**Background**

Small producers of vape cartridges fill them by hand with syringes. The oil is thick when cold, the doses vary and the work is slow. They need a benchtop cartridge filling gantry that keeps the oil warm and fills a whole load of cartridges unattended.

**Goals**

- Reach 300 x 300 x 100 mm relative to the work surface, at 500 mm/s in plan and 80 mm/s vertically.
- Fill 1,000 cartridges of 1 ml an hour, allowing 20 s for each change of load.
- Repeat each dose within 0.01 ml.
- Handle oil of up to 2 Pa s at a filling temperature of 70 °C, kept warm from the supply to the needle.
- Hold at least 0.35 litre of oil.
- Take at least 50 pieces at a time, with the next load prepared meanwhile.
- The oil container comes off for washing by hand, and everything else that meets oil with common hand tools.

**Constraints**

- 300 machines a year.
- At most 650 mm wide, 750 mm deep and 850 mm high, including everything that moves, without the mains lead. At most 55 kg.
- The work surface carries 8 kg, the vertical axis 5 kg of dispensing equipment and oil.
- 110 V mains through a C14 inlet, 550 W.
- Cartridges are 15.8 x 7.8 mm with round ends and 24 mm high. Their opening is 14.4 x 6.4 mm, with a 5 mm tube in the middle that stands 18 mm above the rim. Pods are 18.8 x 8.8 mm and 30 mm high.
- Needles have the Luer lock of ISO 80369-7.
- One emergency stop at the front cuts motor power and heat. The head must not drop.
- Spilled oil and washing alcohol must not reach the electrics.

**Design reasoning**

**What one cartridge asks for**

The needle has to enter beside the centre tube, where the opening leaves 4.7 mm. A 16 gauge needle is 1.65 mm thick, so aimed 5 mm off centre it has 1.4 mm to the wall and 1.7 mm to the tube. Positioning is easy; the rate and the thick oil are harder.

At 1,000 an hour with 20 s per change of load, a load of 60 may take 196 s, or 3.3 s a piece. I allow 1.2 s for the dose. The needle's 1.2 mm bore is 30.5 mm long, so 0.83 ml/s of 2 Pa s oil needs 8 x 2 x 0.0305 x 8.3e-7 / (π x 0.0006⁴) = 1.0 MPa, or 10 bar. The outlet valve adds 0.5 bar to open and about as much again in its 2.4 mm bore. These numbers size the pump.

**A fixed bridge over a moving table**

A moving bridge would keep the work still, but its drive would push the 10 kg bridge as well as the 11 kg carriage. At 3 m/s² that is 63 N, more than the 60 N a direct belt drive gives at full speed. It would also need driving on both sides. With a fixed bridge, the fore-and-aft drive moves only the table and its load, about 10 kg or 30 N. The price is depth, as the 276 mm table sweeps 300 mm.

Two 30 x 100 mm posts stand outside the 450 mm base and carry a beam 90 mm high and 100 mm deep. Its section has at least 1.8e6 mm⁴, so 110 N at mid-span bends it by about 0.002 mm. The weight ahead of the rails matters more: 110 N at the needle's 155 mm gives 17 N m. The rail pair, 48 mm apart, takes that as 355 N shared by two blocks.

**Belts in plan, a screw for the head**

A ball screw of 4 mm lead would have to turn at 7,500 rpm for 500 mm/s, far beyond a stepper. A 20-tooth, 3 mm pitch pulley moves 60 mm a turn and needs 500 rpm. There a 1.2 N m NEMA 23 motor still gives 0.57 N m, and 0.57 / 0.00955 = 60 N. The 30 mm step between columns in 0.2 s takes 3 m/s² and 33 N.

For the head the choice reverses. About 6 kg on a belt would load the motor with 59 N x 9.55 mm = 0.56 N m just to hold still. On a 12 x 4 ball screw it is 0.04 N m, which the 1 N m power-off brake on the motor holds easily through a 1:1 belt. At 80 mm/s the motor gives 0.35 N m, and 2π x 0.35 x 0.9 / 0.004 = 495 N. Two 7000 angular-contact bearings hang the screw from the top. The lower bearing floats axially, so that heat can lengthen the screw.

X and Y run on pairs of 15 mm profile rails, Z on 12 mm rails. One rail of each pair lies against a milled shoulder and the saddle aligns the other. Rubber stops wait 3 mm beyond the travel; the X carriage brings ½ x 11 x 0.5² = 1.4 J to them.

**Dosing by displacement**

Air pressure on a timer is simpler, but its dose follows the viscosity, which changes with every degree. A syringe pump meters volume. The NEMA 17 motor and its Tr8 x 2 screw give 200 N at 20 mm/s and 300 N or more at low speed. A 16 mm bore would take 201 mm² x 1.1 MPa = 221 N of that before friction. A 12 mm bore needs 124 N and leaves more in hand. It displaces 1 ml in 8.84 mm, so the 62 mm stroke holds seven doses and a full motor step is 0.001 ml.

The body is 316 steel with a reamed bore, and a PTFE tip with an FKM O-ring runs in it. Only the tip is guided: the rod lies free in the slider's fork until the bore has lined it up, and is clamped then.

**Keeping the oil warm and the parts washable**

A heater wrapped on the barrel would go to the sink with it. Instead a 120 W wrap sits on a fixed aluminium sleeve, and the 54 mm barrel slides into its 54.3 mm bore. The barrel's weld must therefore be dressed flush. With a thumb screw loosened and the elbow's knurled stem unscrewed from the valve by hand, the barrel lifts out with its valve. The valve must be open, so that its handle passes the bore, and the barrel is therefore drained first.

A 6 W sleeve warms the hose and a 30 W cartridge the pump's clamp. A 6 mm phenolic pad behind the clamp passes about 0.3 x 0.0024 / 0.006 = 0.12 W/K into the frame, or 6 W at 70 °C.

**Lifting the work to the needle**

The needle's lowest point is 76 mm above the table. A solid acetal block of the tray's 205 x 216 x 82 mm would weigh 5.1 kg of the 8 kg allowed. Two 15 mm plates on 52 mm steel spacers weigh about 2 kg. They hold 6 x 10 pieces, and acetal strips with lead-ins locate them. Pod trays have wider pockets. Each machine comes with two trays of each kind, so that the next load is prepared meanwhile. With the needle 6 mm below the rim, its hub stays 3 mm above the cartridge's tube.

**Making 300 a year**

Long pieces with a constant section are 6063 extrusions: base sides, decks, posts, beam, bed, covers and saddles. They carry their lips, slots and cable room from the die. Rail seats and their shoulders are milled in one set-up, because an extruded face is not straight enough for rails. Most plates and blocks are cut or milled from 6061. Console, floor and rear panel are 1.5 mm steel, laser-cut, with the console folded from one sheet. The pump's and barrel's own parts that meet oil are turned from 316, apart from the plunger's PTFE tip. None of this needs a mould. Motors, rails, screws, valves, drivers and panel devices are bought.

**Wiring, stopping and spills**

The electrics sit on one plate in the base and are wired from above with the decks off. Each deck squeezes 3 mm foam to 2 mm on lips along both edges. Eight leads climb inside the left post and run through the beam into a drag chain. Five go on to coded M12 plugs on the head.

The stop button opens a relay that cuts the motors' 24 V and the barrel heater, and the brake closes. The same contact feeds the warmers and the drivers' step inputs, so a stuck relay does not leave the axes running.

**Order of assembly and service**

The Y bed and the bridge are built on the bench, each with rails, motor, belt and saddle. Cross members join bed and sides, then the bridge is dowelled and bolted on. Pump and barrel stand follow, then chain, electrics and cables. Decks, console and floor close the base. To wash the pump, one removes the hose, the head cover, the clamp's cap with its four screws and one nut, and draws it out forward.

**Check against the brief**

- Reach 300 x 300 x 100 mm: met, as the axes travel just that before the 3 mm to their stops.
- Speeds: met on motor torque. In plan the load has at least 30 times the rotor's inertia, so moves need ramps. There are no encoders, and lost steps show only at the next homing.
- Rate: met by calculation, with the second cartridge tray to change to. A piece takes about 2.2 s and each refill 3.2 s; with 20 s per change that is about 1,200 an hour. The refill draws 113 mm² x 20 mm/s = 2.3 ml/s, which takes about 0.3 bar of suction from barrel to pump, of the 1 bar that the air gives.
- Dose within 0.01 ml: to be tested. The step is 0.001 ml, but there is no suck-back against drips, and air must be primed out. If drips spoil the dose, the outlet valve must become one that draws back. The lead nut's play must be taken up after each refill, as 0.09 mm of it is already 0.01 ml.
- Oil of 2 Pa s: met, 124 N of 200 N before friction. Relief from a blocked needle: missed. It stalls the motor at an estimated 27 to 35 bar. The pump must get a relief valve that opens at 20 bar, above the 18 bar that 200 N can give, so that slightly cooler oil does not open it. It returns the oil through a branch at the barrel's elbow. Its port in the pump body, the branch and how both are washed have to be worked out.
- 70 °C to the needle: to be tested. Ball valve, elbow, outlet valve and needle have no heaters of their own, and must get them if the oil cools there.
- Oil volume: met, 0.44 litre in the tube.
- Load of 50: met, 60. Next load prepared meanwhile: met, with two trays of each kind. One of each would do only where cartridges and pods take turns.
- Washing: to be tested. The barrel needs no tools. Its 45 mm hose has only 17 mm free between two fixed tails. To leave a 13 mm tail, those 17 mm would have to shrink to 4, so hose and elbow stay behind. The elbow's threaded stem turns free of its tail and has a knurled grip, 20 mm across and 8 mm high, where a hexagon would need a spanner. Whether fingers loosen it with thick oil in the thread is to be tried. On the pump, the home sensor's lead runs behind the pump plate; across the front it would have to be eased over the head cover.
- Size: met, about 577 x 679 x 741 mm over all axes' stops. The width runs from the barrel's jacket at the left stop to the drag chain's loop at the right one.
- Mass: to be weighed. The estimate is about 47 kg with two trays and 51 kg with all four, which leaves only 4 kg.
- Payloads: met for the table, whose 8 kg is in the 30 N above, and for the vertical axis on drive force. By volume, its equipment with a full barrel comes to between 5 and 5.5 kg. With about 1 kg of saddle that is 6.5 x 9.8 = 64 N of the Z drive's 495 N, and half a kilogram more on the carriage takes 11.5 x 3 = 35 N of the X belt's 60 N. The head is still to be weighed, and beyond the relief valve nothing more may be hung on it.
- C14 inlet: met, with a fused one in the rear panel.
- 550 W: not yet shown. At an assumed 85 % efficiency the supply takes 412 W for its full output of 350 W. With 120 W for the barrel heater and 3 W for the temperature controller that is 535 W; a 200 W heater would make it 615 W. Below 82 % even the smaller heater would exceed 550 W, so the supply must be chosen for at least that efficiency. The smaller one warms a cold barrel more slowly, but fresh oil at 1,200 ml an hour takes only about 0.33 x 2 x 50 = 33 W. The inlet current is to be measured.
- Cartridges, pods and Luer lock: met. The pockets, 16 x 8 and 19 x 9 mm, are 0.2 mm larger than the pieces, and the outlet valve is bought with the lock of ISO 80369-7.
- Stop: missed, as it works only while relay and Z belt are sound. The relay is not monitored, and if it sticks, the barrel heater stays on. A second relay must be wired in series, and both checked before each start. Its place on the electrical plate, its leads and the contacts that report both relays have to be worked out. The brake holds the screw through the belt; if that breaks, the head sinks. The brake must move to the screw itself, which needs room at its end. A longer screw end and a seat for the brake have to be worked out.
- Spills: missed. The foam seals only the decks' long edges. Their ends butt bare against the cross members, and the decks' grooves lead there. Seals for these ends have to be worked out.

**Blocked needle, stuck relay, sinking head, open deck ends**

The model that follows does not yet have the relief valve, the second relay, the brake on the screw and the seals at the decks' ends. All four hold up its release. Of the trays it shows one of each kind.

design.py (build123d, millimetres) builds the pieces and their assembly, and ends with product, the parts list, where each made piece names the folder of its shop programs. Its other words: bodies: what moves as one, the first standing still; joins: how the copies of a body hold; joints: a tree, each at 0 in the pose drawn; stops: copies that meet at the end of a range; loops: pins that close a linkage; couples: gears, screws, belts and cables; cables: drawn only; order: each copy with the way it comes from, and how far; show: about six seconds of the product at work; beside: lies by the product; carries: the load of its use; yearly: how many are made in a year; spec: the ratings, loads, sizes and flows of such a product; drives: what moves each axis; tools: tool points with their payload. Part 1 of 5:

FILE: design.py
"""Benchtop cartridge filler: a 300 x 300 x 100 mm gantry with a heated barrel and a syringe pump."""

import functools
import math
from collections import namedtuple

from build123d import *


UP, DOWN, RIGHT, LEFT, BACK, FRONT = (0, 0, 1), (0, 0, -1), (1, 0, 0), (-1, 0, 0), (0, 1, 0), (0, -1, 0)
SIDES = (1, -1)
CUT = Mode.SUBTRACT
SHEET, BEND_R = 1.5, 1.5  # painted steel
SKIN = 1  # stainless covers and sensor flags
LEAD_IN = 0.5
SEAM = 0.2
PAINT = 0.2  # what a cut-out is made larger for its powder coat
GRIP = 0.3  # how much larger a grommet is than its hole

# ---- Base
BASE_W, BASE_L, DECK_Z = 450, 518, 130
FOOT_D, FOOT_H, FOOT_M, FOOT_STUD, FRONT_FOOT_Y = 50, 20, 8, 23, 60
BASE_Z = FOOT_H + SHEET
SIDE_W, SIDE_H = 30, DECK_Z - BASE_Z
SIDE_OUTER, SIDE_INNER, SIDE_CHORD = 7, 4, 14  # walls of the base side
SIDE_X = (BASE_W - SIDE_W) / 2
LEDGE_W, LEDGE_T, LEDGE_Z = 12, 6, 34  # carries the electrical plate
STRIP_X, STRIP_W, STRIP_T, SLOT_NECK, SLOT_W, SLOT_LIP, SLOT_DEEP = 211, 9, 1, 6, 8, 2.5, 5.5
BED_W = 118
PANEL_GAP = 0.5
DECK_W = BASE_W / 2 - SIDE_W - BED_W / 2 - 2 * PANEL_GAP
DECK_X = BED_W / 2 + PANEL_GAP + DECK_W / 2
DECK_T, DECK_PITCH, DECK_GROOVES, DECK_RIB_X, DECK_RIB_W, DECK_RIB_H = 3, 5, 26, 40, 8, 12
LIP_W, LIP_T, FOAM_T, FOAM_GAP = 8, 3, 3, 2  # each long edge of a deck presses a foam seal onto a lip, which keeps spills off the electrics
LIP_Z = DECK_Z - DECK_T - FOAM_GAP
FOAM_AT = [Pos(s * x, BASE_L / 2, LIP_Z) for x in (BASE_W / 2 - SIDE_W - LIP_W / 2, (BED_W + LIP_W) / 2) for s in SIDES]
CROSS_W, CROSS_H, CROSS_T = BASE_W - 2 * SHEET, SIDE_H - SHEET, 10
WINDOW_X, WINDOW_Z, WINDOW_W, WINDOW_H = 127, 75, 116, 66
DUCT_W, DUCT_H, DUCT_R, DUCT_Z = 46, 26, 8, 75  # cable way from the base into the left post
CONSOLE_TOP, CONSOLE_DEEP, SLOPE = 32, 105, 48
FOLD_Z = DECK_Z - (CONSOLE_DEEP - CONSOLE_TOP) * math.tan(math.radians(SLOPE))
SLOPE_L = (CONSOLE_DEEP - CONSOLE_TOP) / math.cos(math.radians(SLOPE))
SLOPE_AT = Pos(0, -CONSOLE_TOP, DECK_Z) * Rot(SLOPE, 0, 0)
APRON_AT = Pos(0, -CONSOLE_DEEP, 33.5) * Rot(90, 0, 0)
SCREEN_AT, SCREEN_BEZEL, SCREEN_CUT, SCREEN_GLASS, SCREEN_DEEP = SLOPE_AT * Pos(-160, -57), (94, 82), (86, 72), (69, 52), 28
THERMO_AT, THERMO_BEZEL, THERMO_CUT, THERMO_DEEP = SLOPE_AT * Pos(-53, -74), (77, 42), (72, 37), 26
RESET_AT, START_AT, STOP_AT = (SLOPE_AT * Pos(x, -56) for x in (19, 78, 147))
BUTTON_M, STOP_M, HEAT_M, PANEL_PLAY = 22, 16, 12, 0.2 + PAINT
HEAT_AT, ROCKER_AT, ROCKER_CUT = APRON_AT, APRON_AT * Pos(172, 0), (28.5, 22)
SIDE_AT = {s: Pos(s * BASE_W / 2, 0, BASE_Z) for s in SIDES}
DECK_AT = [Pos(s * DECK_X, 0, DECK_Z) for s in SIDES]
CROSS_AT = [Pos(0, 0, BASE_Z) * Rot(90, 0, 0), Pos(0, BASE_L, BASE_Z) * Rot(0, 0, 180) * Rot(90, 0, 0)]
REAR_AT = CROSS_AT[1] * Pos(0, 0, CROSS_T)
FAN_AT, INLET_AT = (REAR_AT * Pos(x, WINDOW_Z - BASE_Z, z) for x, z in ((-WINDOW_X, 0), (WINDOW_X, SHEET)))
FAN_S, FAN_T, FAN_HOLES, INLET_CUT, INLET_HOLES = 60, 25, 50, (27.5, 32), 40  # C14 inlet to IEC 60320
FLOOR_AT = Pos(0, 0, FOOT_H)
VENT_W, FLOOR_VENTS, FLOOR_VENT_PITCH, FLOOR_VENT_L, FLOOR_VENT_Y = 4, 21, 12, 44, -45
REAR_SCREWS, TAG_T = (400, 40), 0.8
STUD_AT = {  # each painted panel has an earth stud on a bare spot
    "console": Plane((SHEET - BASE_W / 2, -30, 36), UP, RIGHT).location,
    "floor": Pos(-195, -55, BASE_Z),
    "rear": Plane((-WINDOW_X - 42, BASE_L + CROSS_T, WINDOW_Z - 8), UP, FRONT).location}
FRAME_EARTH_AT = CROSS_AT[0] * Pos(-REAR_SCREWS[0] / 2, (CROSS_H - REAR_SCREWS[1]) / 2, CROSS_T) * Rot(0, 0, 90)

# ---- Electrical plate: it is wired and serviced from above, with the decks off
PLATE_T, PLATE_W, PLATE_L = 5, BASE_W - 2 * SIDE_W - 1, 428
PLATE_AT = Pos(0, 226, LEDGE_Z - PLATE_T)
SUPPLY_AT, SUPPLY_SIZE, SUPPLY_HOLES = Pos(-115, 310, LEDGE_Z) * Rot(0, 0, -90), (215, 115, 30), (150, 50)
DRIVER_AT = dict(zip(("x", "pump", "z", "y"), (Pos(x, y, LEDGE_Z) * Rot(0, 0, turn) for x, turn in ((45, 180), (140, 0)) for y in (240, 372))))
DRIVER_SIZE, DRIVER_HOLES, DRIVER_PLUG = (75.5, 118, 34), 112, (-32, 25, 20)
SSR_AT, RELAY_AT, TERMINALS_AT, EARTH_AT = (Pos(x, y, LEDGE_Z) for x, y in ((-91, 130), (-152, 130), (-120, 55), (-172, 180)))
SSR_HOLES, RELAY_HOLES, TERMINAL_WAYS, TERMINAL_PITCH = 47.6, 48, 8, 12
TERMINAL_HOLES = TERMINAL_WAYS * TERMINAL_PITCH + 16
BOARD_W, BOARD_L, BOARD_T, STANDOFF_H = 150, 100, 1.6, 10
BOARD_AT = Pos(95, 100, LEDGE_Z + STANDOFF_H)
BOARD_HOLES = [(x, sy * y) for x, y in ((5 - BOARD_W / 2, BOARD_L / 2 - 5), (0, BOARD_L / 2 - 17), (BOARD_W / 2 - 5, BOARD_L / 2 - 5)) for sy in SIDES]
SOCKETS = {  # the middle of each socket on the motion board
    "supply": (-56, 43), "x driver": (-32, 43), "y driver": (-8, 43), "z driver": (16, 43), "pump driver": (40, 43), "brake": (58, 43),
    "screen": (-54, -43), "reset": (-34, -43), "start": (-16, -43), "stop": (2, -43), "relay": (20, -43), "fan": (36, -43), "pump heater": (54, -43),
    "x home": (68, 27), "y home": (68, 9), "z home": (68, -9), "pump home": (68, -27)}

# ---- Bridge
POST_W, POST_D, POST_Y, BRIDGE_Z = 30, 100, 460, 510
POST_X = (BASE_W + POST_W) / 2
POST_INNER, POST_OUTER, POST_END = 6, 4, 8  # walls
POST_CAP_T, SOLE_T = 3, 8
POST_Z = FOOT_H + SOLE_T
POST_L = BRIDGE_Z - POST_CAP_T - POST_Z
POST_AT = {s: Pos(s * POST_X, POST_Y, POST_Z) for s in SIDES}
CAP_AT = [Pos(s * POST_X, POST_Y, BRIDGE_Z - POST_CAP_T) for s in SIDES]
SOLE_AT = [Pos(s * POST_X, POST_Y, FOOT_H) for s in SIDES]
BEAM_H, BEAM_WALL, BEAM_LIP, BEAM_BOLT, BEAM_BOLTS_AT, BEAM_DUCT_Y = 90, 4, 11, 34.5, (-12, -48), 478
BEAM_Z, BEAM_REAR = BRIDGE_Z - BEAM_H / 2, BEAM_LIP - POST_D
DUCT_AT = [Plane(p, BACK, RIGHT).location for p in ((SIDE_W - BASE_W / 2, POST_Y, DUCT_Z), (-BASE_W / 2, BEAM_DUCT_Y - 2, BEAM_Z))]  # its two mouths
HATCH_OPEN, HATCH_W, HATCH_H = 60, 68, 84  # reaches the X motor
X_COVER_H, X_COVER_FLAT, X_COVER_DROP, X_COVER_TOP, COVER_T, X_END_T = 78, 66, 4, 31, 3, 12

# ---- Belt axes X and Y. An axis has x along its travel from mid-stroke, and z up from the rail seats.
TRAVEL, OVERRUN = 300, 3  # a slide can run on past its working travel before its saddle meets a buffer
HEAD_X, TABLE_Y = -122, 126
Guide = namedtuple("Guide", "w h pitch top block_w block_l steel_l holes deep")
GUIDE_15 = Guide(15, 10, 40, 16, 32, 42.1, 26.7, (20, 25), 4)  # miniature profile rail 15, standard block
GUIDE_12 = Guide(12, 8, 25, 13, 27, 45.4, 32.4, (20, 20), 3.5)  # miniature profile rail 12, long block
RAIL_SINK, RAIL_L, RAIL_OFF, BLOCK_OFF, SEAT_EDGE = 4.5, 416, 24, 31, 33
DATUM_Y, DATUM_W, DATUM_H = RAIL_OFF + GUIDE_15.w / 2, 3, 2  # the first rail of a pair is pushed against this shoulder, and the saddle aligns the second
TROUGH_W, TROUGH_Z, WEB_Z, BELT_Z = 31, -21, -29, -8
PITCH, TEETH, BELT_W, BELT_BACK, BELT_LAND, TOOTH_H = 3, 20, 9, 0.85, 0.38, 1.15  # HTD 3M
PITCH_R = PITCH * TEETH / (2 * math.pi)
GROOVE_R, GROOVE_D = PITCH_R - 0.7, 1.9
FLANGE_D, FLANGE_T, FACE_W, HUB_D, HUB_L, PULLEY_PASS = 23, 1.2, 10.3, 16, 7.5, 24
HUB_END = -(FACE_W / 2 + FLANGE_T + HUB_L)
MOTOR_S, MOTOR_L, MOTOR_HOLES, MOTOR_PILOT, MOTOR_FLANGE, SHAFT_D, SHAFT_L, SHAFT_FLAT = 56.4, 56, 47.14, 38.1, 5, 8, 21, 3.5  # NEMA 23
BUMPER_D, BUMPER_CORE, BUMPER_HEAD = 15, 10, 5  # its steel core is screwed down hard and takes the knock
LONG_CORE, SHORT_CORE = 19, 13
CUSHION_D, CUSHION_H = 20, 12  # X and Y run against a pair of thick rubber collars at each end
BUMPER_Y = {"x": 26, "y": 22}  # beside the flags' feet
BUMPER_SIZES = {"Bumper": (LONG_CORE, CUSHION_D, CUSHION_H), "Short bumper": (SHORT_CORE, BUMPER_D, SHORT_CORE + BUMPER_HEAD)}
SADDLE_L, SADDLE_T = 112, 8
SADDLE_TOP = GUIDE_15.top + SADDLE_T
CLAMP_L, CLAMP_FROM, CLAMP_LEG, CLAMP_LOW, CLAMP_STEP = 19, 1, 4, -20, 3.5
CLAMP_Y = PITCH_R + BELT_BACK
CLAMP_TO = CLAMP_Y + CLAMP_LEG
JAW_T, JAW_H, JAW_HOLES, JAW_NIP = 5, 22, (10, 15), 0.1
JAW_Y = PITCH_R - BELT_LAND + JAW_NIP
SLIDE_T, SLIDE_NOSE, SLIDE_TAIL, SLIDE_LUG, SLIDE_LUG_H, LOCK_OFF, PULL_Z = 6, 10, 36, 10, 14, 19, -12
PIN_D, PIN_FOOT, PIN_PRESS, PIN_FOOT_L, PIN_L = 5, 6.5, 0.03, 8, 17.9
Belt = namedtuple("Belt", "at body stands motor idler")
AXES = {"x": Belt(Pos(0, POST_Y - POST_D / 2 + BEAM_LIP, BEAM_Z) * Rot(90, 0, 0), "carriage", HEAD_X, 190, -182),
        "y": Belt(Pos(0, TABLE_Y + TRAVEL / 2, 125) * Rot(0, 0, 90), "table", -TRAVEL / 2, 207, -234)}
X_AT, Y_AT = AXES["x"].at, AXES["y"].at
SADDLE_AT = {n: a.at * Pos(a.stands, 0, 0) for n, a in AXES.items()}
MOTOR_AT = {n: a.at * Pos(a.motor, 0, WEB_Z) * Rot(0, 0, -90) for n, a in AXES.items()}
SLIDE_AT = {n: a.at * Pos(a.idler, 0, TROUGH_Z) for n, a in AXES.items()}
BUMPER_OFF = (TRAVEL + SADDLE_L + CUSHION_D) / 2 + OVERRUN
HATCH_AT = X_AT * Pos(AXES["x"].motor, 0, BEAM_REAR) * Rot(180, 0, 0)
X_END_AT = [X_AT * Rot(0, 0, turn) * Pos(BASE_W / 2 + POST_W - X_END_T, 0, BEAM_LIP) for turn in (0, 180)]
X_ARM, X_ARM_IN, X_ARM_TOP, X_ARM_L = 50, 40, 35, 80
BED_FROM = -Y_AT.position.Y
BED_TO = BED_FROM + BASE_L
BED_DECK, BED_WALL, BED_WALL_TOP, BED_FLOOR = DECK_Z - Y_AT.position.Z, 41, 15, -7
BED_LIP = LIP_Z - Y_AT.position.Z
Y_END_T, Y_COVER_H, Y_SKIRT_W, Y_SKIRT_H = 4, 30, 8, 10
Y_END_AT = [Pos(0, Y_END_T, DECK_Z) * Rot(90, 0, 0), Pos(0, BASE_L - Y_END_T, DECK_Z) * Rot(0, 0, 180) * Rot(90, 0, 0)]
Y_COVER_AT = Pos(0, Y_END_T, DECK_Z + Y_COVER_H)
Y_EAR, Y_EAR_IN, Y_EAR_TOP = 73, 61, 39

# ---- Table and trays
TABLE_T, TABLE_L, TABLE_WING, WING_FROM, WING_TO, TABLE_GRID = 8, 276, 122, -77, 125, 20
TABLE_AT = Pos(0, TABLE_Y, Y_AT.position.Z + Y_EAR_TOP)
TRAY_W, TRAY_L, TRAY_T, TRAY_R, SPACER_D, SPACER_L, SPACER_AT = 205, 216, 15, 5, 8, 52, (182, 186)
COLUMNS, ROWS, COLUMN_PITCH, ROW_PITCH, POCKET_DEEP = 6, 10, 30, 21, 10
CARTRIDGE_POCKET, POD_POCKET, POCKET_LEAD_IN = (16, 8), (19, 9), 1
POCKETS = [[((c - (COLUMNS - 1) / 2) * COLUMN_PITCH, (r - (ROWS - 1) / 2) * ROW_PITCH) for r in range(ROWS)] for c in range(COLUMNS)]
TRAY_AT = [TABLE_AT * Pos(0, 0, TABLE_T), Pos(422, 123, 0)]  # on the table, and the spare on the bench
TRAY_TOP_AT = [at * Pos(0, 0, TRAY_T + SPACER_L) for at in TRAY_AT]
FENCE_W, FENCE_T, FENCE_SLOT, FENCE_SINK, SIDE_FENCE_L, END_FENCE_L, SIDE_FENCE_HOLES, END_FENCE_HOLES = 19, 6, 5, 2.5, WING_TO - WING_FROM, 116, 146, 88
FENCE_LEAD_IN, FENCE_SPARE = 2, 20
SIDE_FENCE_AT = [TRAY_AT[0] * Pos(s * (TRAY_W / 2 + SEAM + FENCE_W / 2), (WING_FROM + WING_TO) / 2) * Rot(0, 0, 90) for s in SIDES]
END_FENCE_AT = [TRAY_AT[0] * Pos(0, s * (TRAY_L / 2 + SEAM + FENCE_W / 2)) for s in SIDES]

# ---- Z unit: y forward (negative) from the housing's back, z up from its foot
Z_TRAVEL = 100
Z_AT = Pos(HEAD_X, X_AT.position.Y - X_ARM_TOP, 335)
Z_W, Z_D, Z_L, Z_BACK, Z_WALL = 100, 50, 291, 6, 3
Z_RAIL_X, Z_RIB_W, Z_SEAT, Z_RAIL_L, Z_BLOCK_Z, Z_SCREW_Y, Z_FRONT = 32, 14, -27, 152, 182, -23, -57
Z_DATUM_X, Z_CORNER, Z_BUMPER_X = Z_RAIL_X + GUIDE_12.w / 2, 14, 30
Z_COVER_W, Z_CAP_T, Z_TOP_T, Z_TOP_FLOOR, Z_TOP_W, Z_BOX_W, Z_TOP_REAR = 76, 10, 24, 9, 74, 34, 71
Z_TOP_EDGE, Z_TAB_W, Z_TAB_H = 1, 11, 22
Z_TOP_AT, Z_CAP_AT = Z_AT * Pos(0, 0, Z_L), Z_AT * Pos(0, 0, -Z_CAP_T)
Z_LID_AT, Z_COVER_AT = Z_TOP_AT * Pos(0, 0, Z_TOP_T), Z_CAP_AT * Pos(0, Z_FRONT, 0)
Z_CENTRES, Z_BELT_Z, BRAKE_L, Z_HOOD_H = 60, 2.5 - HUB_END, 36, 98
Z_SLACKEN, Z_TIGHTEN = 5, 1  # how far the motor slides to take the belt and to tighten it
HOOD_HOLE, HOOD_HOLE_AT = 12, Z_TOP_AT * Pos(0, Z_TOP_REAR, -70) * Rot(-90, 0, 0)  # for the brake's lead
Z_MOTOR_AT = Z_TOP_AT * Pos(0, Z_SCREW_Y + Z_CENTRES, 0) * Rot(0, 0, 180)
SCREW_D, SCREW_LEAD, JOURNAL_D, NUT_D, NUT_L, NUT_FLANGE, NUT_PCD = 12, 4, 10, 24, 40, (40, 30, 10), 32  # ball screw 1204
THRUST_D, THRUST_W, THRUST_BLOCK, THRUST_LIP, STEADY_D, STEADY_W = 26, 8, (42, 32, 34), 6, 19, 6  # bearings 7000 and 698
STEADY_FLOAT = 1  # the 698 is free to slide this far either way in its seat
THRUST_AT = Z_TOP_AT * Pos(0, Z_SCREW_Y, -THRUST_BLOCK[2])
BALL_SCREW_AT = THRUST_AT * Pos(0, 0, THRUST_LIP)
THRUST_PILOT, THRUST_RING_BORE, THRUST_NIP = 2, 21.5, 0.15
THRUST_RING_L = THRUST_BLOCK[2] - THRUST_LIP - 2 * THRUST_W + THRUST_PILOT
TOOL_W, TOOL_H, TOOL_T, TOOL_Z, EAR_X, EAR_HOLES, EAR_DOWEL, SPARE_HOLES = 116, 96, 10, 149, 44.5, (11, 54), 64, (35, 86, 44)
Z_BUFFER_H = Z_L - THRUST_BLOCK[2] - TOOL_Z - TOOL_H - OVERRUN  # a ring round the screw stops the saddle at the top
Z_PLATE_Y, Z_EAR_Y, Z_BOSS_W = Z_SEAT - GUIDE_12.top, -64, 35
Z_NECK, Z_EAR_IN = Z_W / 2 - Z_WALL - 1, Z_COVER_W / 2 + 1
Z_SADDLE_AT = Z_AT * Pos(0, 0, TOOL_Z)
Z_BLOCK_AT = [Z_AT * Pos(s * Z_RAIL_X, Z_SEAT, Z_BLOCK_Z) * Rot(90, 0, 90) for s in SIDES]
NUT_AT = Z_SADDLE_AT * Pos(0, Z_SCREW_Y, 0)
TOOL_AT = Z_SADDLE_AT * Pos(0, Z_EAR_Y - TOOL_T, 0)

# ---- Head: y forward (negative) from the tool plate's face, z up from its lower edge
BACK_T, NEEDLE_Y, FEED_Z, NEEDLE_TIP = 8, -46, -71, -136
PUMP_W, PUMP_FROM, PUMP_TO = 66, -84, 206
HOOD_DEEP, HOOD_FROM, HOOD_TO, HOOD_R, HOOD_LIP = 76, -90, 228, 8, 9
STROKE, PUMP_BORE = 62, 12  # 7 ml a stroke
TIP_D, TIP_L, SEAL_FROM, SEAL_ROOT, SEAL_W, SEAL_BORE, SEAL_CORD = PUMP_BORE - 0.12, 15, 2, 8.6, 2.7, 8.5, 2
PLUNGER_D, PLUNGER_L, PLUNGER_M, PLUNGER_AF, TIP_STUD, LUG_STUD, STUD_ROOT, STUD_RELIEF, WASHER_T = 6, 71, 4, 5, 9, 14, 3.1, 1.5, 0.8
FLATS_FROM, FLATS_TO = PLUNGER_L - 10, PLUNGER_L - 3
LEAD_Y, LEAD_D, LEAD_PITCH, LEAD_L, PUMP_MOTOR_S, PUMP_MOTOR_L, PUMP_MOTOR_HOLES, PUMP_PILOT = -31, 8, 2, 120, 42.3, 40, 31, 22  # NEMA 17
SHELF_W, SHELF_D, SHELF_T, SHELF_Z = 48, 47, 10, 170
SLIDER_W, SLIDER_D, SLIDER_H, SLIDER_Z, PUMP_RAIL_L, PUMP_BUMPER_X = 40, 19.5, 54, 86, 115, -18
FORK_D, FORK_T, FORK_SLOT = 32, 6, 5
SLIDER_Y = -BACK_T - GUIDE_12.top
BODY_D, BODY_L, BODY_Z, WAIST_D, WAIST_FROM, WAIST_TO, BODY_FLAT = 32, 102, -86, 28, 32, 82, 14
CHAMBER_Z, DUCT_D, INLET_BORE, MOUTH_D, MOUTH_L, REAMER_SHORT = 22, 5.5, 5, 13.2, 2.2, 0.6  # the tip sweeps the bore to 0.4 above its floor, and so drives the air out
G18, G18_PITCH, G14, G14_PITCH, PORT_DEEP = 9.728, 0.907, 13.157, 1.337, 7  # G1/8 and G1/4 to ISO 228
CRADLE_W, CRADLE_CAP, CRADLE_GAP, PAD_T, WARMER_AT, WARMER_D, WARMER_L = 48, 18, 0.5, 6, (-15, 21), 6, 30
SHELF_AT = TOOL_AT * Pos(0, LEAD_Y, SHELF_Z)
PUMP_MOTOR_AT = SHELF_AT * Pos(0, 0, SHELF_T) * Rot(0, 180, 0) * Rot(0, 0, 180)
SLIDER_AT = TOOL_AT * Pos(0, LEAD_Y, SLIDER_Z)
PUMP_BLOCK_AT = TOOL_AT * Pos(0, -BACK_T, SLIDER_Z + SLIDER_H / 2) * Rot(90, 0, 90)
PLUNGER_AT = TOOL_AT * Pos(0, NEEDLE_Y, SLIDER_Z - WASHER_T - PLUNGER_L)
TIP_AT = PLUNGER_AT * Pos(0, 0, -WASHER_T - TIP_L)
BODY_AT = TOOL_AT * Pos(0, NEEDLE_Y, BODY_Z)
CRADLE_AT, CRADLE_L = BODY_AT * Pos(0, 0, WAIST_FROM), WAIST_TO - WAIST_FROM - 0.1
BARREL_X, BARREL_D, BARREL_WALL, BARREL_L, BARREL_PITCH = -91, 54, 2, 224, 1.5
JACKET_IN, JACKET_R, JACKET_Z, JACKET_H, HOLDER_T = 66, 10, -18, 156, 10
SPIGOT_D, SPIGOT_L, CONE_H, OUTLET_D = 22, 13, 16, 8
SLEEVE_D, SLEEVE_BORE, SLEEVE_LIP, COLLAR_D, COLLAR_H, COLLAR_FLAT = 57, BARREL_D + 0.3, 3, 65, 12, 32
SLEEVE_L, COLLAR_Z = JACKET_H - SLEEVE_LIP - HOLDER_T, JACKET_H - 2 * HOLDER_T - COLLAR_H
WAY_L, THUMB_M, THUMB_L = 55, 5, 40  # the way that the valve takes when the barrel is lifted out, and the screw that holds it down
LID_D, LID_H, LID_THREAD = 64, 15, 10
JACKET_AT = TOOL_AT * Pos(BARREL_X, NEEDLE_Y, JACKET_Z)
HOLDER_REAR = -NEEDLE_Y - BACK_T
SLEEVE_AT = JACKET_AT * Pos(0, 0, HOLDER_T)
THUMB_AT = JACKET_AT * Pos(0, SPIGOT_D / 2 + THUMB_L, HOLDER_T / 2) * Rot(-90, 0, 0)
SLEEVE_EARTH_AT = Plane((SLEEVE_AT * Pos(0, COLLAR_FLAT, COLLAR_Z + COLLAR_H / 2)).position, DOWN, BACK).location
UPPER_HOLDER_AT = JACKET_AT * Pos(0, 0, JACKET_H - HOLDER_T)
CONE_AT = JACKET_AT * Pos(0, 0, HOLDER_T - SPIGOT_L)
BARREL_AT = CONE_AT * Pos(0, 0, SPIGOT_L + CONE_H)
LID_AT = BARREL_AT * Pos(0, 0, BARREL_L - LID_THREAD)
VALVE_L, VALVE_THREAD, BALL_D = 42, 9, 13
VALVE_AT = CONE_AT * Pos(0, 0, VALVE_THREAD - VALVE_L / 2)
ELBOW_AT = TOOL_AT * Pos(BARREL_X, NEEDLE_Y, FEED_Z)
ELBOW_RISE = VALVE_AT.position.Z - VALVE_L / 2 - ELBOW_AT.position.Z
ELBOW_D, ELBOW_R, ELBOW_BORE, ELBOW_TAIL, INLET_TAIL, BARB_D = 9, 7, 5.5, 13, 15, 7.6
HOSE_FROM, HOSE_L, HOSE_D, HOSE_BORE, HOSE_WARMER_D, TIE_D, TIE_W, TIES = 10, 45, 10, 7, 12, 11.4, 2.5, (8, 32)
LUER_D, LUER_CREST, LUER_LUG, LUG_FROM, LUG_TO, LUER_TO = 8, 7, 3.4, -11, -12.5, -15.4  # lock to ISO 80369-7
WRAP_T, WRAP_L, WRAP_GAP, LAGGING_T = 1.5, 116, 26, 2.5
WRAP_AT = SLEEVE_AT * Pos(0, 0, 5)
CUT_OUT_AT, PROBE_AT = WRAP_AT * Rot(0, 0, 12) * Pos(0, SLEEVE_D / 2, 65), WRAP_AT * Rot(0, 0, -15) * Pos(0, SLEEVE_D / 2 + 1.5, 40)

# ---- Plug box behind the barrel: y backward from the barrel plate, z up from its underside
BOX_W, BOX_H, BOX_D, BOX_WALL, BOX_LID, BOX_SCREW_Z = 60, 40, 42, 4, 2, 26
BOX_AT = TOOL_AT * Pos(-94, 0, 96)
PLUGS = {"heater": (-19, 31), "pump motor": (-19, 11), "pump heater": (0, 21), "pump home": (19, 11), "thermocouple": (19, 31)}
PLUG_M, PLUG_PITCH, PLUG_D, PLUG_FROM, PLUG_TO, SOCKET_HEX, SOCKET_NOSE = 12, 1, 15, 5, 41, 3, 12
PLUG_AT = [BOX_AT * Pos(p) * Rot(180, 0, 0) for p in PLUGS.values()]
BOX_HOLE, BOX_HOLE_AT = 10, BOX_AT * Pos(BOX_W / 2 - BOX_WALL, 10, 13) * Rot(0, 90, 0)  # for the pump's leads
HEATER_HOLE_AT = BOX_AT * Pos(-8, -BACK_T, 18) * Rot(-90, 0, 0)  # for the heater's and the thermocouple's
HEAD_EARTH_AT = Plane((BOX_AT * Pos(7, 0, 14)).position, UP, BACK).location
CLIP_D, CLIP_W, CLIP_T, CLIP_EAR = 10, 10, 1.6, 11
CLIP_AT = [Plane((at * Pos(p)).position, ear, along).location * Pos(-CLIP_EAR, CLIP_D / 2 + 1) for at, p, ear, along in (  # hold the head's leads on the carriage
    (Z_TOP_AT, (-Z_TOP_W / 2 - SHEET, 60, Z_TOP_FLOOR / 2), UP, FRONT), (Z_AT, (-Z_W / 2, -Z_CORNER / 2, 245), BACK, UP))]

# ---- Home sensors. A sensor's x points the way the flag enters; a sensor's z and a flag's x, away from their seats.
FLAG_REACH, PUMP_FLAG_REACH, FLAG_FOOT, FLAG_H, FLAG_BLADE, FLAG_HOLES = 24, 9, 20, 8, 5, (9, 16)
SENSOR_HOLES, SENSOR_LIFT, SENSOR_LEAD, LEAD_HOLE, GROMMET_L = [(11, s * 3.5, 3) for s in SIDES], 8, 4, 4.2, 8
FLAG_AT = {"x": SADDLE_AT["x"] * Pos(-SADDLE_L / 2, 0, SADDLE_TOP - FLAG_H / 2) * Rot(0, 180, 0),
           "y": SADDLE_AT["y"] * Pos(-SADDLE_L / 2, 50, SADDLE_TOP - FLAG_H / 2) * Rot(0, 0, 180),
           "z": Plane((Z_SADDLE_AT * Pos(-Z_RAIL_X, Z_PLATE_Y - FLAG_H / 2, TOOL_H)).position, UP, BACK).location,
           "pump": Plane((TOOL_AT * Pos(SLIDER_W / 2, SLIDER_Y - FLAG_H / 2, SLIDER_Z + SLIDER_H + 4)).position, RIGHT, BACK).location}
SENSOR_AT = {"x": X_AT * Pos(-(TRAVEL + SADDLE_L) / 2 - FLAG_REACH, 0, BEAM_LIP) * Rot(0, 0, 180),
             "y": Y_AT * Pos(-(TRAVEL + SADDLE_L) / 2 - FLAG_REACH, 50, BED_WALL_TOP) * Rot(0, 0, 180),
             "z": Plane((Z_SADDLE_AT * Pos(-Z_RAIL_X, Z_SEAT - SENSOR_LIFT, TOOL_H + FLAG_REACH)).position, UP, FRONT).location,
             "pump": Plane((FLAG_AT["pump"] * Pos(SKIN / 2, -PUMP_FLAG_REACH, FLAG_H / 2 + GUIDE_12.top - SENSOR_LIFT)).position, UP, FRONT).location}  # homing fills the pump

# ---- Drag chain
LINK_PITCH, LINK_H, LINK_W, LINK_IN, LINKS, LOOP_R, LOOP_X, LINK_TAIL, LINK_PAD = 31, 23, 38, 29, 16, 46, 102, 38, 1
CHAIN_X, CHAIN_Y, CHAIN_Z = -72, POST_Y + POST_D / 2 - LINK_W / 2, BRIDGE_Z + LINK_PAD + LINK_H / 2
BRACKET_W, BRACKET_H, BRACKET_REACH, CHAIN_WAY_X, CHAIN_WAY_L = 28, 21, 35, CHAIN_X - LINK_TAIL - 26, 36
LANE, LAYER = 5.6, 3  # the cables lie side by side in two layers
IN_CHAIN = {  # diameter, lane and layer
    "thermocouple": (2, 1, 1), "pump motor": (4.5, 2, 1), "heater": (6, 4, 1),
    "z motor": (5, 1, -1), "brake": (3.5, 2, -1), "z home": (3, 3, -1), "pump heater": (3.5, 4, -1), "pump home": (3, 5, -1)}


def solve(rising, low, high):
    """Where a rising function passes zero."""
    for _ in range(45):
        middle = (low + high) / 2
        low, high = (middle, high) if rising(middle) < 0 else (low, middle)
    return low


def chain_pins(loop_x):
    """x and z of the chain's pins when the middle of its loop stands at loop_x."""
    def track(s):
        turn = min(max((CHAIN_X + s - loop_x) / LOOP_R, 0), math.pi)
        straight = CHAIN_X + s - loop_x - turn * LOOP_R
        return loop_x + LOOP_R * math.sin(turn) + straight * math.cos(turn), CHAIN_Z + LOOP_R * (1 - math.cos(turn))
    s, pins = 0, [track(0)]
    for _ in range(LINKS):
        s = solve(lambda u: math.dist(track(u), pins[-1]) - LINK_PITCH, s, s + 1.5 * LINK_PITCH)
        pins.append(track(s))
    return pins


def link_angles(x):
    """The direction of the fixed end and of each link with the carriage moved by x."""
    pins = chain_pins(solve(lambda c: chain_pins(c)[-1][0] - PINS[-1][0] - x, LOOP_X - TRAVEL / 2, LOOP_X + TRAVEL / 2))
    return [0] + [math.degrees(math.atan2(abs(b[1] - a[1]), b[0] - a[0])) for a, b in zip(pins, pins[1:])]


PINS = chain_pins(LOOP_X)
LINK_ANGLES = link_angles(0)
LINK_AT = [Pos(x, CHAIN_Y, z) * Rot(0, -angle, 0) for (x, z), angle in zip(PINS, LINK_ANGLES[1:])]
FIXED_END_AT, MOVING_END_AT = Pos(CHAIN_X, CHAIN_Y, CHAIN_Z), Pos(PINS[-1][0], CHAIN_Y, PINS[-1][1]) * Rot(0, 180, 0)
BRACKET_AT = Pos(HEAD_X, Z_AT.position.Y + Z_TOP_REAR, PINS[-1][1] + LINK_H / 2 + LINK_PAD)

# ---- Screws. Each set gives its holes to the pieces that it passes and enters. Those on moving bodies and in the drives go in with thread locker.
CAP, BUTTON, SUNK, GRUB = "ISO4762", "ISO7380", "ISO10642", "ISO4026"
HEAD_NAMES = {CAP: "Cap screw", BUTTON: "Button screw", SUNK: "Countersunk screw", GRUB: "Set screw"}
COARSE = {3: 0.5, 4: 0.7, 5: 0.8, 6: 1, 8: 1.25}
CLEAR = {3: 3.4, 4: 4.5, 5: 5.5, 6: 6.6, 8: 9}
COUNTERBORE = {3: 6.2, 4: 8, 5: 9.5, 6: 10.5}
Screws = namedtuple("Screws", "head m length grip body seats")


def seats(at, out, points):
    """Places on a face that looks along out, both given in the frame at."""
    return [at * Plane(origin=p, z_dir=out).location for p in points]


def both_sides(at, x, points):
    """Places on the faces at +x and -x, for points (y, z)."""
    return [seat for s in SIDES for seat in seats(at, (s, 0, 0), [(s * x, *p) for p in points])]


def four(w, l, z, x=0, y=0):
    return [(x + sx * w / 2, y + sy * l / 2, z) for sx in SIDES for sy in SIDES]


def rail_holes(guide, length):
    count = int((length - guide.w) // guide.pitch) + 1
    return [((k - (count - 1) / 2) * guide.pitch, 0, guide.h - RAIL_SINK) for k in range(count)]


HERE = Location()
RAIL_AT = {n: [a.at * Pos(0, s * RAIL_OFF, 0) for s in SIDES] for n, a in AXES.items()}
RAIL_AT |= {"z": [at * Pos(-Z_TRAVEL / 2, 0, 0) for at in Z_BLOCK_AT], "pump": [PUMP_BLOCK_AT * Pos(-STROKE / 2, 0, 0)]}
BLOCK_AT = {n: [at * Pos(sx * BLOCK_OFF, sy * RAIL_OFF, 0) for sy in SIDES for sx in SIDES] for n, at in SADDLE_AT.items()}
BUMPER_AT = {n: [a.at * Pos(sx * BUMPER_OFF, sy * BUMPER_Y[n], 0) for sy in SIDES for sx in SIDES] for n, a in AXES.items()}
BUMPER_AT |= {"z": seats(Z_SADDLE_AT, FRONT, [(s * Z_BUMPER_X, Z_SEAT, -Z_TRAVEL - OVERRUN - BUMPER_D / 2) for s in SIDES]),
              "pump": seats(TOOL_AT, FRONT, [(PUMP_BUMPER_X, -BACK_T, SLIDER_Z + z) for z in (SLIDER_H + OVERRUN + BUMPER_D / 2, -STROKE - BUMPER_D / 2)])}
PULLEY_AT = {f"{n} rotor": a.at * Pos(a.motor, 0, BELT_Z) for n, a in AXES.items()}
PULLEY_AT |= {"z rotor": Pos(Z_MOTOR_AT.position) * Pos(0, 0, Z_BELT_Z), "z screw": Z_TOP_AT * Pos(0, Z_SCREW_Y, Z_BELT_Z)}
CARRIERS = {"x": ("frame", "carriage"), "y": ("frame", "table"), "z": ("carriage", "head"), "pump": ("head", "plunger")}

SCREWS = {
    "side ends": Screws(CAP, 6, 16, 3.8, "frame", [p for at in CROSS_AT for p in seats(at, UP, [(s * x, y, 3.8) for s in SIDES for x, y in ((SIDE_X, 7), (SIDE_X - 8, SIDE_H - 9))])]),
    "bed ends": Screws(CAP, 6, 16, 3.8, "frame", [p for at in CROSS_AT for p in seats(at, UP, [(s * RAIL_OFF, SIDE_H - 14, 3.8) for s in SIDES])]),
    "deck ends": Screws(CAP, 4, 14, 5.7, "frame", [p for at in CROSS_AT for p in seats(at, UP, [(s * DECK_X + t * DECK_RIB_X, SIDE_H - 7.5, 5.7) for s in SIDES for t in SIDES])]),
    "console": Screws(BUTTON, 4, 10, SHEET, "frame", both_sides(HERE, BASE_W / 2, [(-CROSS_T / 2, z) for z in (45, 105)])),
    **{f"{n} earth": Screws(BUTTON, 4, 8, SHEET + TAG_T, "frame", seats(at, DOWN, [(0, 0, -SHEET)])) for n, at in STUD_AT.items()},
    "frame earth": Screws(BUTTON, 4, 8, TAG_T, "frame", seats(FRAME_EARTH_AT, UP, [(0, 0, TAG_T)])),
    "rear panel": Screws(BUTTON, 4, 10, SHEET, "frame", seats(REAR_AT, UP, four(110, 64, SHEET, y=46) + four(*REAR_SCREWS, SHEET, y=CROSS_H / 2))),
    "floor": Screws(BUTTON, 4, 10, SHEET, "frame", seats(FLOOR_AT, DOWN, [(s * SIDE_X, 110 + 128 * k, 0) for s in SIDES for k in range(4)])),
    "fan": Screws(BUTTON, 4, 35, SHEET + FAN_T, "frame", seats(FAN_AT, UP, four(FAN_HOLES, FAN_HOLES, SHEET))),
    "inlet": Screws(SUNK, 3, 10, 3 + SHEET, "frame", seats(INLET_AT, UP, [(s * INLET_HOLES / 2, 0, 3) for s in SIDES])),
    "electrical plate": Screws(BUTTON, 4, 10, PLATE_T, "frame", seats(PLATE_AT, DOWN, [(s * (BASE_W / 2 - SIDE_W - LEDGE_W / 2), 186 * k, 0) for s in SIDES for k in (-1, 0, 1)])),
    "supply": Screws(BUTTON, 4, 8, PLATE_T, "frame", seats(SUPPLY_AT, DOWN, four(*SUPPLY_HOLES, -PLATE_T))),
    "drivers": Screws(BUTTON, 4, 8, 3, "frame", [p for at in DRIVER_AT.values() for p in seats(at, UP, [(0, s * DRIVER_HOLES / 2, 3) for s in SIDES])]),
    "relays": Screws(BUTTON, 4, 8, 3, "frame", [p for at, pitch in ((SSR_AT, SSR_HOLES), (RELAY_AT, RELAY_HOLES), (TERMINALS_AT, TERMINAL_HOLES)) for p in seats(at, UP, [(s * pitch / 2, 0, 3) for s in SIDES])]),
    "earth": Screws(BUTTON, 4, 8, TAG_T, "frame", seats(EARTH_AT, UP, [(0, 0, TAG_T)])),
    "standoffs": Screws(BUTTON, 3, 10, PLATE_T, "frame", seats(BOARD_AT, DOWN, [(x, y, -STANDOFF_H - PLATE_T) for x, y in BOARD_HOLES])),
    "board": Screws(BUTTON, 3, 6, BOARD_T, "frame", seats(BOARD_AT, UP, [(x, y, BOARD_T) for x, y in BOARD_HOLES])),
    "posts": Screws(CAP, 6, 16, POST_INNER, "frame", both_sides(HERE, BASE_W / 2 + POST_INNER, [(POST_Y + s * 32, z) for s in SIDES for z in (45, 105)])),
    "beam": Screws(CAP, 6, 16, POST_INNER, "frame", both_sides(X_AT, BASE_W / 2 + POST_INNER, [(s * BEAM_BOLT, z) for s in SIDES for z in BEAM_BOLTS_AT])),
    "post caps": Screws(SUNK, 3, 10, POST_CAP_T, "frame", [p for at in CAP_AT for p in seats(at, UP, [(s * 6, s * (POST_D - POST_END) / 2, POST_CAP_T) for s in SIDES])]),
    "soles": Screws(SUNK, 4, 16, SOLE_T, "frame", [p for at in SOLE_AT for p in seats(at, DOWN, [(0, s * (POST_D - POST_END - 2) / 2, 0) for s in SIDES])]),
    "hatch": Screws(BUTTON, 3, 6, SHEET, "frame", seats(HATCH_AT, UP, four(HATCH_W - 20, HATCH_H - 12, SHEET))),
    "x cover": Screws(SUNK, 3, 30, X_COVER_TOP - BEAM_LIP, "frame", seats(X_AT, UP, four(BASE_W + 2 * POST_W - 14, 44, X_COVER_TOP))),
    "y end plates": Screws(BUTTON, 4, 12, Y_END_T, "frame", [p for at in Y_END_AT for p in seats(at, UP, [(s * 45, 6, Y_END_T) for s in SIDES])]),
    "y cover": Screws(BUTTON, 3, 10, Y_END_T, "frame", [p for at in Y_END_AT for p in seats(at, UP, [(s * (BED_W - Y_SKIRT_W) / 2, Y_COVER_H - 6, Y_END_T) for s in SIDES])]),
    "table": Screws(CAP, 5, 12, 2.7, "table", seats(TABLE_AT, UP, four(Y_EAR + Y_EAR_IN, 80, 2.7))),
    "side fences": Screws(BUTTON, 4, 10, FENCE_T - FENCE_SINK, "table", [p for at in SIDE_FENCE_AT for p in seats(at, UP, [(s * SIDE_FENCE_HOLES / 2, 0, FENCE_T - FENCE_SINK) for s in SIDES])]),
    "end fences": Screws(BUTTON, 4, 10, FENCE_T - FENCE_SINK, "table", [p for at in END_FENCE_AT for p in seats(at, UP, [(s * END_FENCE_HOLES / 2, 0, FENCE_T - FENCE_SINK) for s in SIDES])]),
    "z housing": Screws(SUNK, 5, 16, Z_BACK, "carriage", seats(SADDLE_AT["x"], UP, four(34, X_ARM + X_ARM_IN, X_ARM_TOP + Z_BACK))),
    "z rails": Screws(CAP, 3, 10, GUIDE_12.h - RAIL_SINK, "carriage", [p for at in RAIL_AT["z"] for p in seats(at, UP, rail_holes(GUIDE_12, Z_RAIL_L))]),
    "z blocks": Screws(CAP, 3, 8, 5, "head", [p for at in Z_BLOCK_AT for p in seats(at, UP, four(*GUIDE_12.holes, GUIDE_12.top + 5))]),
    "z cap": Screws(CAP, 5, 16, 4.7, "carriage", seats(Z_AT, DOWN, [(s * Z_RAIL_X, -10, -4.7) for s in SIDES])),
    "z top": Screws(CAP, 5, 20, 11, "carriage", seats(Z_TOP_AT, UP, [(s * Z_RAIL_X, -10, 11) for s in SIDES])),
    "thrust block": Screws(CAP, 4, 20, Z_TOP_FLOOR, "carriage", seats(Z_TOP_AT, UP, four(33, 23, Z_TOP_FLOOR, y=Z_SCREW_Y))),
    "z motor": Screws(CAP, 4, 20, Z_TOP_FLOOR + MOTOR_FLANGE, "carriage", seats(Z_MOTOR_AT, UP, four(MOTOR_HOLES, MOTOR_HOLES, Z_TOP_FLOOR))),
    "z lid": Screws(BUTTON, 3, 8, SHEET, "carriage", seats(Z_LID_AT, UP, [(-43, -45, SHEET), (43, -45, SHEET), (0, 58, SHEET)])),
    "z lid tabs": Screws(BUTTON, 3, 8, SHEET, "carriage", seats(Z_TOP_AT, FRONT, [(s * (Z_W - Z_TAB_W) / 2, Z_FRONT - SHEET, Z_TOP_T / 2) for s in SIDES])),
    "z cover": Screws(SUNK, 3, 10, COVER_T, "carriage", seats(Z_AT, FRONT, [(s * 22, Z_FRONT - COVER_T, z) for s in SIDES for z in (-Z_CAP_T / 2, Z_L + Z_TOP_T / 2)])),
    "z hood": Screws(BUTTON, 3, 6, SHEET, "carriage", both_sides(Z_TOP_AT, Z_TOP_W / 2 + SHEET, [(y, Z_TOP_FLOOR / 2) for y in (24, 48)])),
    "ball nut": Screws(CAP, 4, 20, NUT_FLANGE[2], "head", seats(NUT_AT, DOWN, four(NUT_PCD / math.sqrt(2), NUT_PCD / math.sqrt(2), -NUT_FLANGE[2]))),
    "chain bracket": Screws(BUTTON, 3, 6, SHEET, "carriage", seats(BRACKET_AT, BACK, [(s * 8, SHEET, BRACKET_H - 6) for s in SIDES])),
    "fixed end": Screws(SUNK, 3, 8, 3.5, "frame", seats(FIXED_END_AT, UP, [(-27, s * 7, 2.5 - LINK_H / 2) for s in SIDES])),
    "moving end": Screws(SUNK, 3, 10, 3.5 + SHEET, "carriage", seats(MOVING_END_AT, UP, [(27, s * 7, 2.5 - LINK_H / 2) for s in SIDES])),
    "tool plate": Screws(CAP, 5, 12, 4.7, "head", seats(TOOL_AT, FRONT, [(s * EAR_X, TOOL_T - 4.7, z) for s in SIDES for z in EAR_HOLES])),
    "pump plate": Screws(CAP, 5, 12, 2.7, "head", seats(TOOL_AT, FRONT, [(s * x, -2.7, z) for s in SIDES for x, z in ((26, 78), (10, 10))])),
    "pump rails": Screws(CAP, 3, 10, GUIDE_12.h - RAIL_SINK, "head", seats(RAIL_AT["pump"][0], UP, rail_holes(GUIDE_12, PUMP_RAIL_L))),
    "slider": Screws(CAP, 3, 16, 13, "plunger", seats(PUMP_BLOCK_AT, UP, four(*GUIDE_12.holes, GUIDE_12.top + 13))),
    "shelf": Screws(SUNK, 4, 16, BACK_T, "head", seats(TOOL_AT, BACK, [(s * 9, 0, SHELF_Z + SHELF_T / 2) for s in SIDES])),
    "pump motor": Screws(CAP, 3, 10, 6.5, "head", seats(PUMP_MOTOR_AT, UP, four(PUMP_MOTOR_HOLES, PUMP_MOTOR_HOLES, 6.5))),
    "lead nut": Screws(CAP, 3, 10, 3.5, "plunger", seats(SLIDER_AT * Rot(0, 0, 45), UP, [(8 * x, 8 * y, SLIDER_H + 3.5) for x, y in ((1, 0), (0, 1), (-1, 0), (0, -1))])),
    "cradle": Screws(SUNK, 4, 25, BACK_T + PAD_T, "head", seats(CRADLE_AT, BACK, [(s * 7, -NEEDLE_Y, z) for s in SIDES for z in (10, 40)])),
    "cradle cap": Screws(CAP, 4, 25, 14.2, "head", seats(CRADLE_AT, FRONT, [(s * 19, CRADLE_GAP - 14.2, z) for s in SIDES for z in (8, 42)])),
    "warmer": Screws(GRUB, 3, 5, 0, "head", seats(CRADLE_AT, LEFT, [(WARMER_AT[0] - WARMER_D / 2 - 5, WARMER_AT[1], WARMER_L / 2)])),
    "head cover": Screws(BUTTON, 3, 6, SKIN, "head", both_sides(TOOL_AT, PUMP_W / 2 + SKIN, [(-BACK_T / 2, z) for z in (-39, 188)])
                         + seats(TOOL_AT, RIGHT, [(PUMP_W / 2 + SKIN, -BACK_T / 2, z) for z in (30, EAR_HOLES[1])])),
    "barrel plate": Screws(CAP, 5, 16, BACK_T, "head", seats(TOOL_AT, FRONT, [(-EAR_X, -BACK_T, z) for z in SPARE_HOLES[:2]])),
    "holders": Screws(SUNK, 4, 16, BACK_T, "head", [p for at in (JACKET_AT, UPPER_HOLDER_AT) for p in seats(at, BACK, [(s * 22, -NEEDLE_Y, HOLDER_T / 2) for s in SIDES])]),
    "head earth": Screws(BUTTON, 4, 8, TAG_T, "head", seats(HEAD_EARTH_AT, UP, [(0, 0, TAG_T)])),
    "sleeve earth": Screws(BUTTON, 4, 5, TAG_T, "head", seats(SLEEVE_EARTH_AT, UP, [(0, 0, TAG_T)])),
    "plug box": Screws(CAP, 4, 50, BOX_D + BOX_LID, "head", seats(BOX_AT, BACK, [(s * (BOX_W / 2 - BOX_WALL - 2.5), BOX_D + BOX_LID, BOX_SCREW_Z) for s in SIDES])),
    **{f"{n} clip": Screws(BUTTON, 4, 8, CLIP_T + under, "carriage", seats(at, BACK, [(CLIP_EAR, CLIP_T - CLIP_D / 2 - 1, 0)])) for n, at, under in zip(("hood", "housing"), CLIP_AT, (SHEET, 0))},
    "jacket": Screws(BUTTON, 3, 8, SKIN, "head", [p for at in (JACKET_AT, UPPER_HOLDER_AT) for p in both_sides(at, JACKET_IN / 2 + SKIN, [(20, HOLDER_T / 2)])]),
}

for n, axis in AXES.items():
    SCREWS |= {
        f"{n} rails": Screws(CAP, 3, 12, GUIDE_15.h - RAIL_SINK, "frame", [p for at in RAIL_AT[n] for p in seats(at, UP, rail_holes(GUIDE_15, RAIL_L))]),
        f"{n} blocks": Screws(CAP, 3, 8, 4.7, axis.body, [p for at in BLOCK_AT[n] for p in seats(at, UP, four(*GUIDE_15.holes, GUIDE_15.top + 4.7))]),
        f"{n} clamp": Screws(CAP, 4, 14, 3.8, axis.body, seats(SADDLE_AT[n], UP, [(s * 5, (CLAMP_FROM + CLAMP_TO) / 2, GUIDE_15.top + 3.8) for s in SIDES])),
        f"{n} jaw": Screws(SUNK, 3, 10, CLAMP_LEG, axis.body, seats(SADDLE_AT[n], BACK, [(x, CLAMP_TO, z) for x, z, _ in four(*JAW_HOLES, 0, y=BELT_Z)])),
        f"{n} motor": Screws(CAP, 4, 14, MOTOR_FLANGE, "frame", seats(MOTOR_AT[n], DOWN, four(MOTOR_HOLES, MOTOR_HOLES, -MOTOR_FLANGE))),
        f"{n} lock": Screws(CAP, 5, 12, SLIDE_T, "frame", seats(SLIDE_AT[n], UP, [(-LOCK_OFF, 0, SLIDE_T)])),
        f"{n} pull": Screws(CAP, 4, 20, 12, "frame", seats(axis.at, LEFT, [({"x": -BASE_W / 2 - POST_INNER, "y": BED_FROM - 5.7}[n], 0, PULL_Z)])),
        f"{n} idler": Screws(BUTTON, 3, 6, 0.1, "frame", seats(SLIDE_AT[n], UP, [(0, 0, PIN_L + 0.1)]))}
for n, (fixed, moving) in CARRIERS.items():
    lift, core, length = (0, LONG_CORE, 30) if n in AXES else (SENSOR_LIFT, SHORT_CORE, 20)
    SCREWS |= {
        f"{n} bumpers": Screws(CAP, 5, length, core, fixed, [p for at in BUMPER_AT[n] for p in seats(at, UP, [(0, 0, core)])]),
        f"{n} sensor": Screws(CAP if lift else BUTTON, 3, 8 + lift, 3 + lift, fixed, seats(SENSOR_AT[n], UP, SENSOR_HOLES)),
        f"{n} flag": Screws(BUTTON, 3, 6, SKIN, moving, seats(FLAG_AT[n], RIGHT, [(SKIN, y, 0) for y in FLAG_HOLES]))}
for n, at in PULLEY_AT.items():
    SCREWS[f"{n} pulley"] = Screws(GRUB, 4, 4, 0, n, [p for turn in (0, 90) for p in seats(at * Rot(0, 0, turn), RIGHT, [(SHAFT_FLAT + 4, 0, HUB_END + HUB_L / 2)])])
for n, at, body in zip(("tray", "spare"), TRAY_AT, ("table", "frame")):
    SCREWS |= {f"{n} bottom": Screws(SUNK, 4, 25, TRAY_T - 0.3, body, seats(at, DOWN, four(*SPACER_AT, 0.3))),
               f"{n} top": Screws(SUNK, 4, 25, TRAY_T - 0.3, body, seats(at, UP, four(*SPACER_AT, 2 * TRAY_T + SPACER_L - 0.3)))}
NUTS = {3: ("inlet", "moving end"), 4: ("fan", "z motor", *(f"{n} earth" for n in STUD_AT))}  # the sets that end in lock nuts

# ---- Dowels to ISO 2338. A seat lies in the joint's face: the pin is pressed into its host behind it, and slips into the piece ahead.
DOWEL_D, DOWEL_L, DOWEL_IN, DOWEL_TIGHT, DOWEL_EASY = 5, 12, 7, 4.98, 5.02
Dowels = namedtuple("Dowels", "host body seats")
DOWELS = {
    "tool plate": Dowels("Z saddle", "head", seats(TOOL_AT, FRONT, [(s * EAR_X, TOOL_T, EAR_DOWEL) for s in SIDES])),
    "bed ends": Dowels("Y bed", "frame", [p for at in CROSS_AT for p in seats(at, UP, [(s * 50, SIDE_H - 7.5, 0) for s in SIDES])]),
    "beam": Dowels("Beam", "frame", both_sides(X_AT, BASE_W / 2, [(s * 28, -23) for s in SIDES])),
    "table": Dowels("Y saddle", "table", seats(TABLE_AT, UP, [(s * (Y_EAR + Y_EAR_IN) / 2, 0, 0) for s in SIDES])),
    "z housing": Dowels("X saddle", "carriage", seats(SADDLE_AT["x"], UP, [(0, s * (X_ARM + X_ARM_IN) / 2, X_ARM_TOP) for s in SIDES])),
    **{n: Dowels("Z housing", "carriage", seats(at, out, [(s * Z_RAIL_X, -21, 0) for s in SIDES])) for n, at, out in (("z cap", Z_AT, DOWN), ("z top", Z_TOP_AT, UP))}}
HANDS = {1: "Right", -1: "Left"}
for s, hand in HANDS.items():
    DOWELS |= {f"{hand} side": Dowels(f"{hand} side", "frame", [p for y, out in ((0, FRONT), (BASE_L, BACK)) for p in seats(SIDE_AT[s], out, [(s * (5.5 - SIDE_W), y, SIDE_CHORD / 2)])]),
               f"{hand} post": Dowels(f"{hand} side", "frame", seats(HERE, (s, 0, 0), [(s * BASE_W / 2, POST_Y + t * 32, DUCT_Z) for t in SIDES]))}


# ---- Features
def patch(u0, u1, v0, v1, mode=Mode.ADD, r=0):
    """A rectangle of the open sketch, by its edges."""
    with Locations(((u0 + u1) / 2, (v0 + v1) / 2)):
        if r:
            RectangleRounded(abs(u1 - u0), abs(v1 - v0), r, mode=mode)
        else:
            Rectangle(abs(u1 - u0), abs(v1 - v0), mode=mode)


def block(x0, x1, y0, y1, z0, z1, mode=Mode.ADD):
    """A box of the open part, by its faces."""
    with Locations(((x0 + x1) / 2, (y0 + y1) / 2, (z0 + z1) / 2)):
        Box(abs(x1 - x0), abs(y1 - y0), abs(z1 - z0), mode=mode)


def disc(d, z0, z1, mode=Mode.ADD, x=0, y=0):
    """A cylinder of the open part, along z."""
    with Locations((x, y, (z0 + z1) / 2)):
        Cylinder(d / 2, abs(z1 - z0), mode=mode)


def turned(*outline):
    """The solid of an outline (diameter, z) about z."""
    with BuildPart() as solid:
        with BuildSketch(Plane.XZ):
            with BuildLine():
                Polyline([(d / 2, z) for d, z in outline], close=True)
            make_face()
        revolve(axis=Axis.Z)
    return solid.part


def bore(places, *outline):
    """Holes in the open part: (diameter, depth) from each place downward."""
    cutter = turned((0, -outline[0][1]), *[(d, -depth) for d, depth in outline], (0, -outline[-1][1]))
    with Locations(*places):
        add(cutter, mode=CUT)


def drill(places, d, depth, lead_in=0):
    bore(places, *([(d + 2 * lead_in, 0)] if lead_in else []), (d, lead_in), (d, depth))


def tap(places, m, start, depth):
    """Blind threads, with the core hole three pitches deeper."""
    core = round(m - COARSE[m], 1)
    bore(places, (m, start), (m, depth), (core, depth), (core, depth + 3 * COARSE[m]))


def seats_in(name, at):
    return [at.inverse() * seat for seat in SCREWS[name].seats]


def tap_for(at, *names, through=0):
    """The threads of these sets of screws in the piece that stands at at; through: the wall that they pass right through."""
    for name in names:
        screws = SCREWS[name]
        if through:
            bore(seats_in(name, at), (screws.m, screws.grip - 1), (screws.m, screws.grip + through))
        else:
            tap(seats_in(name, at), screws.m, screws.grip - 1, math.ceil(2 * (screws.length + 1.5 * COARSE[screws.m])) / 2)


def clear_for(at, *names, sink=0):
    """The clearance holes of these sets of screws; sink: how far above the seat the head is given room."""
    for name in names:
        head, m, _, grip = SCREWS[name][:4]
        if head == SUNK:
            mouth = [(2.24 * m + 2 * sink, -sink), (CLEAR[m], (2.24 * m - CLEAR[m]) / 2)]
        else:
            mouth = [(COUNTERBORE[m], -sink), (COUNTERBORE[m], 0), (CLEAR[m], 0)] if sink else [(CLEAR[m], 0)]
        bore(seats_in(name, at), *mouth, (CLEAR[m], grip))


def dowels_in(at, host):
    """The tight holes of the dowels that this piece hosts."""
    drill([at.inverse() * seat for dowels in DOWELS.values() if dowels.host == host for seat in dowels.seats], DOWEL_TIGHT, DOWEL_IN + 1, 0.3)


def dowels_for(at, *names, deep, d=DOWEL_EASY):
    """The holes that slip over these sets of dowels."""
    drill([at.inverse() * seat * Rot(180, 0, 0) for name in names for seat in DOWELS[name].seats], d, deep)


def corners(sketch, *points):
    """The sketch's vertices at these points."""
    return [v for v in sketch.vertices() if any(math.dist((v.X, v.Y), p) < 0.01 for p in points)]


def folded(points, t, radii):
    """The section of a bent strip: its outer face runs through points and turns left, with these inner radii."""
    ways = [(Vector(b) - Vector(a)).normalized() for a, b in zip(points, points[1:])]
    normals = [Vector(-w.Y, w.X) for w in ways]
    inner = [Vector(p) + (a + b) * (t / (1 + a.dot(b))) for p, a, b in zip(points, normals[:1] + normals, normals + normals[-1:])]
    inner = [(p.X, p.Y) for p in inner]
    with BuildSketch() as section:
        Polygon(*points, *inner[::-1], align=None)
        for outside, inside, r in zip(points[1:], inner[1:], radii):
            fillet(corners(section, inside), r)
            fillet(corners(section, outside), r + t)
    return section.sketch


def groove(width, depth):
    """A V groove in the open sketch, down from its place."""
    Polygon((-width / 2, 0), (0, -depth), (width / 2, 0), (0, depth), align=None, mode=CUT)


def vents(count, pitch, length, width=VENT_W):
    """A row of slots in the open sketch."""
    with GridLocations(pitch, 0, count, 1):
        SlotOverall(length, width, rotation=90, mode=CUT)
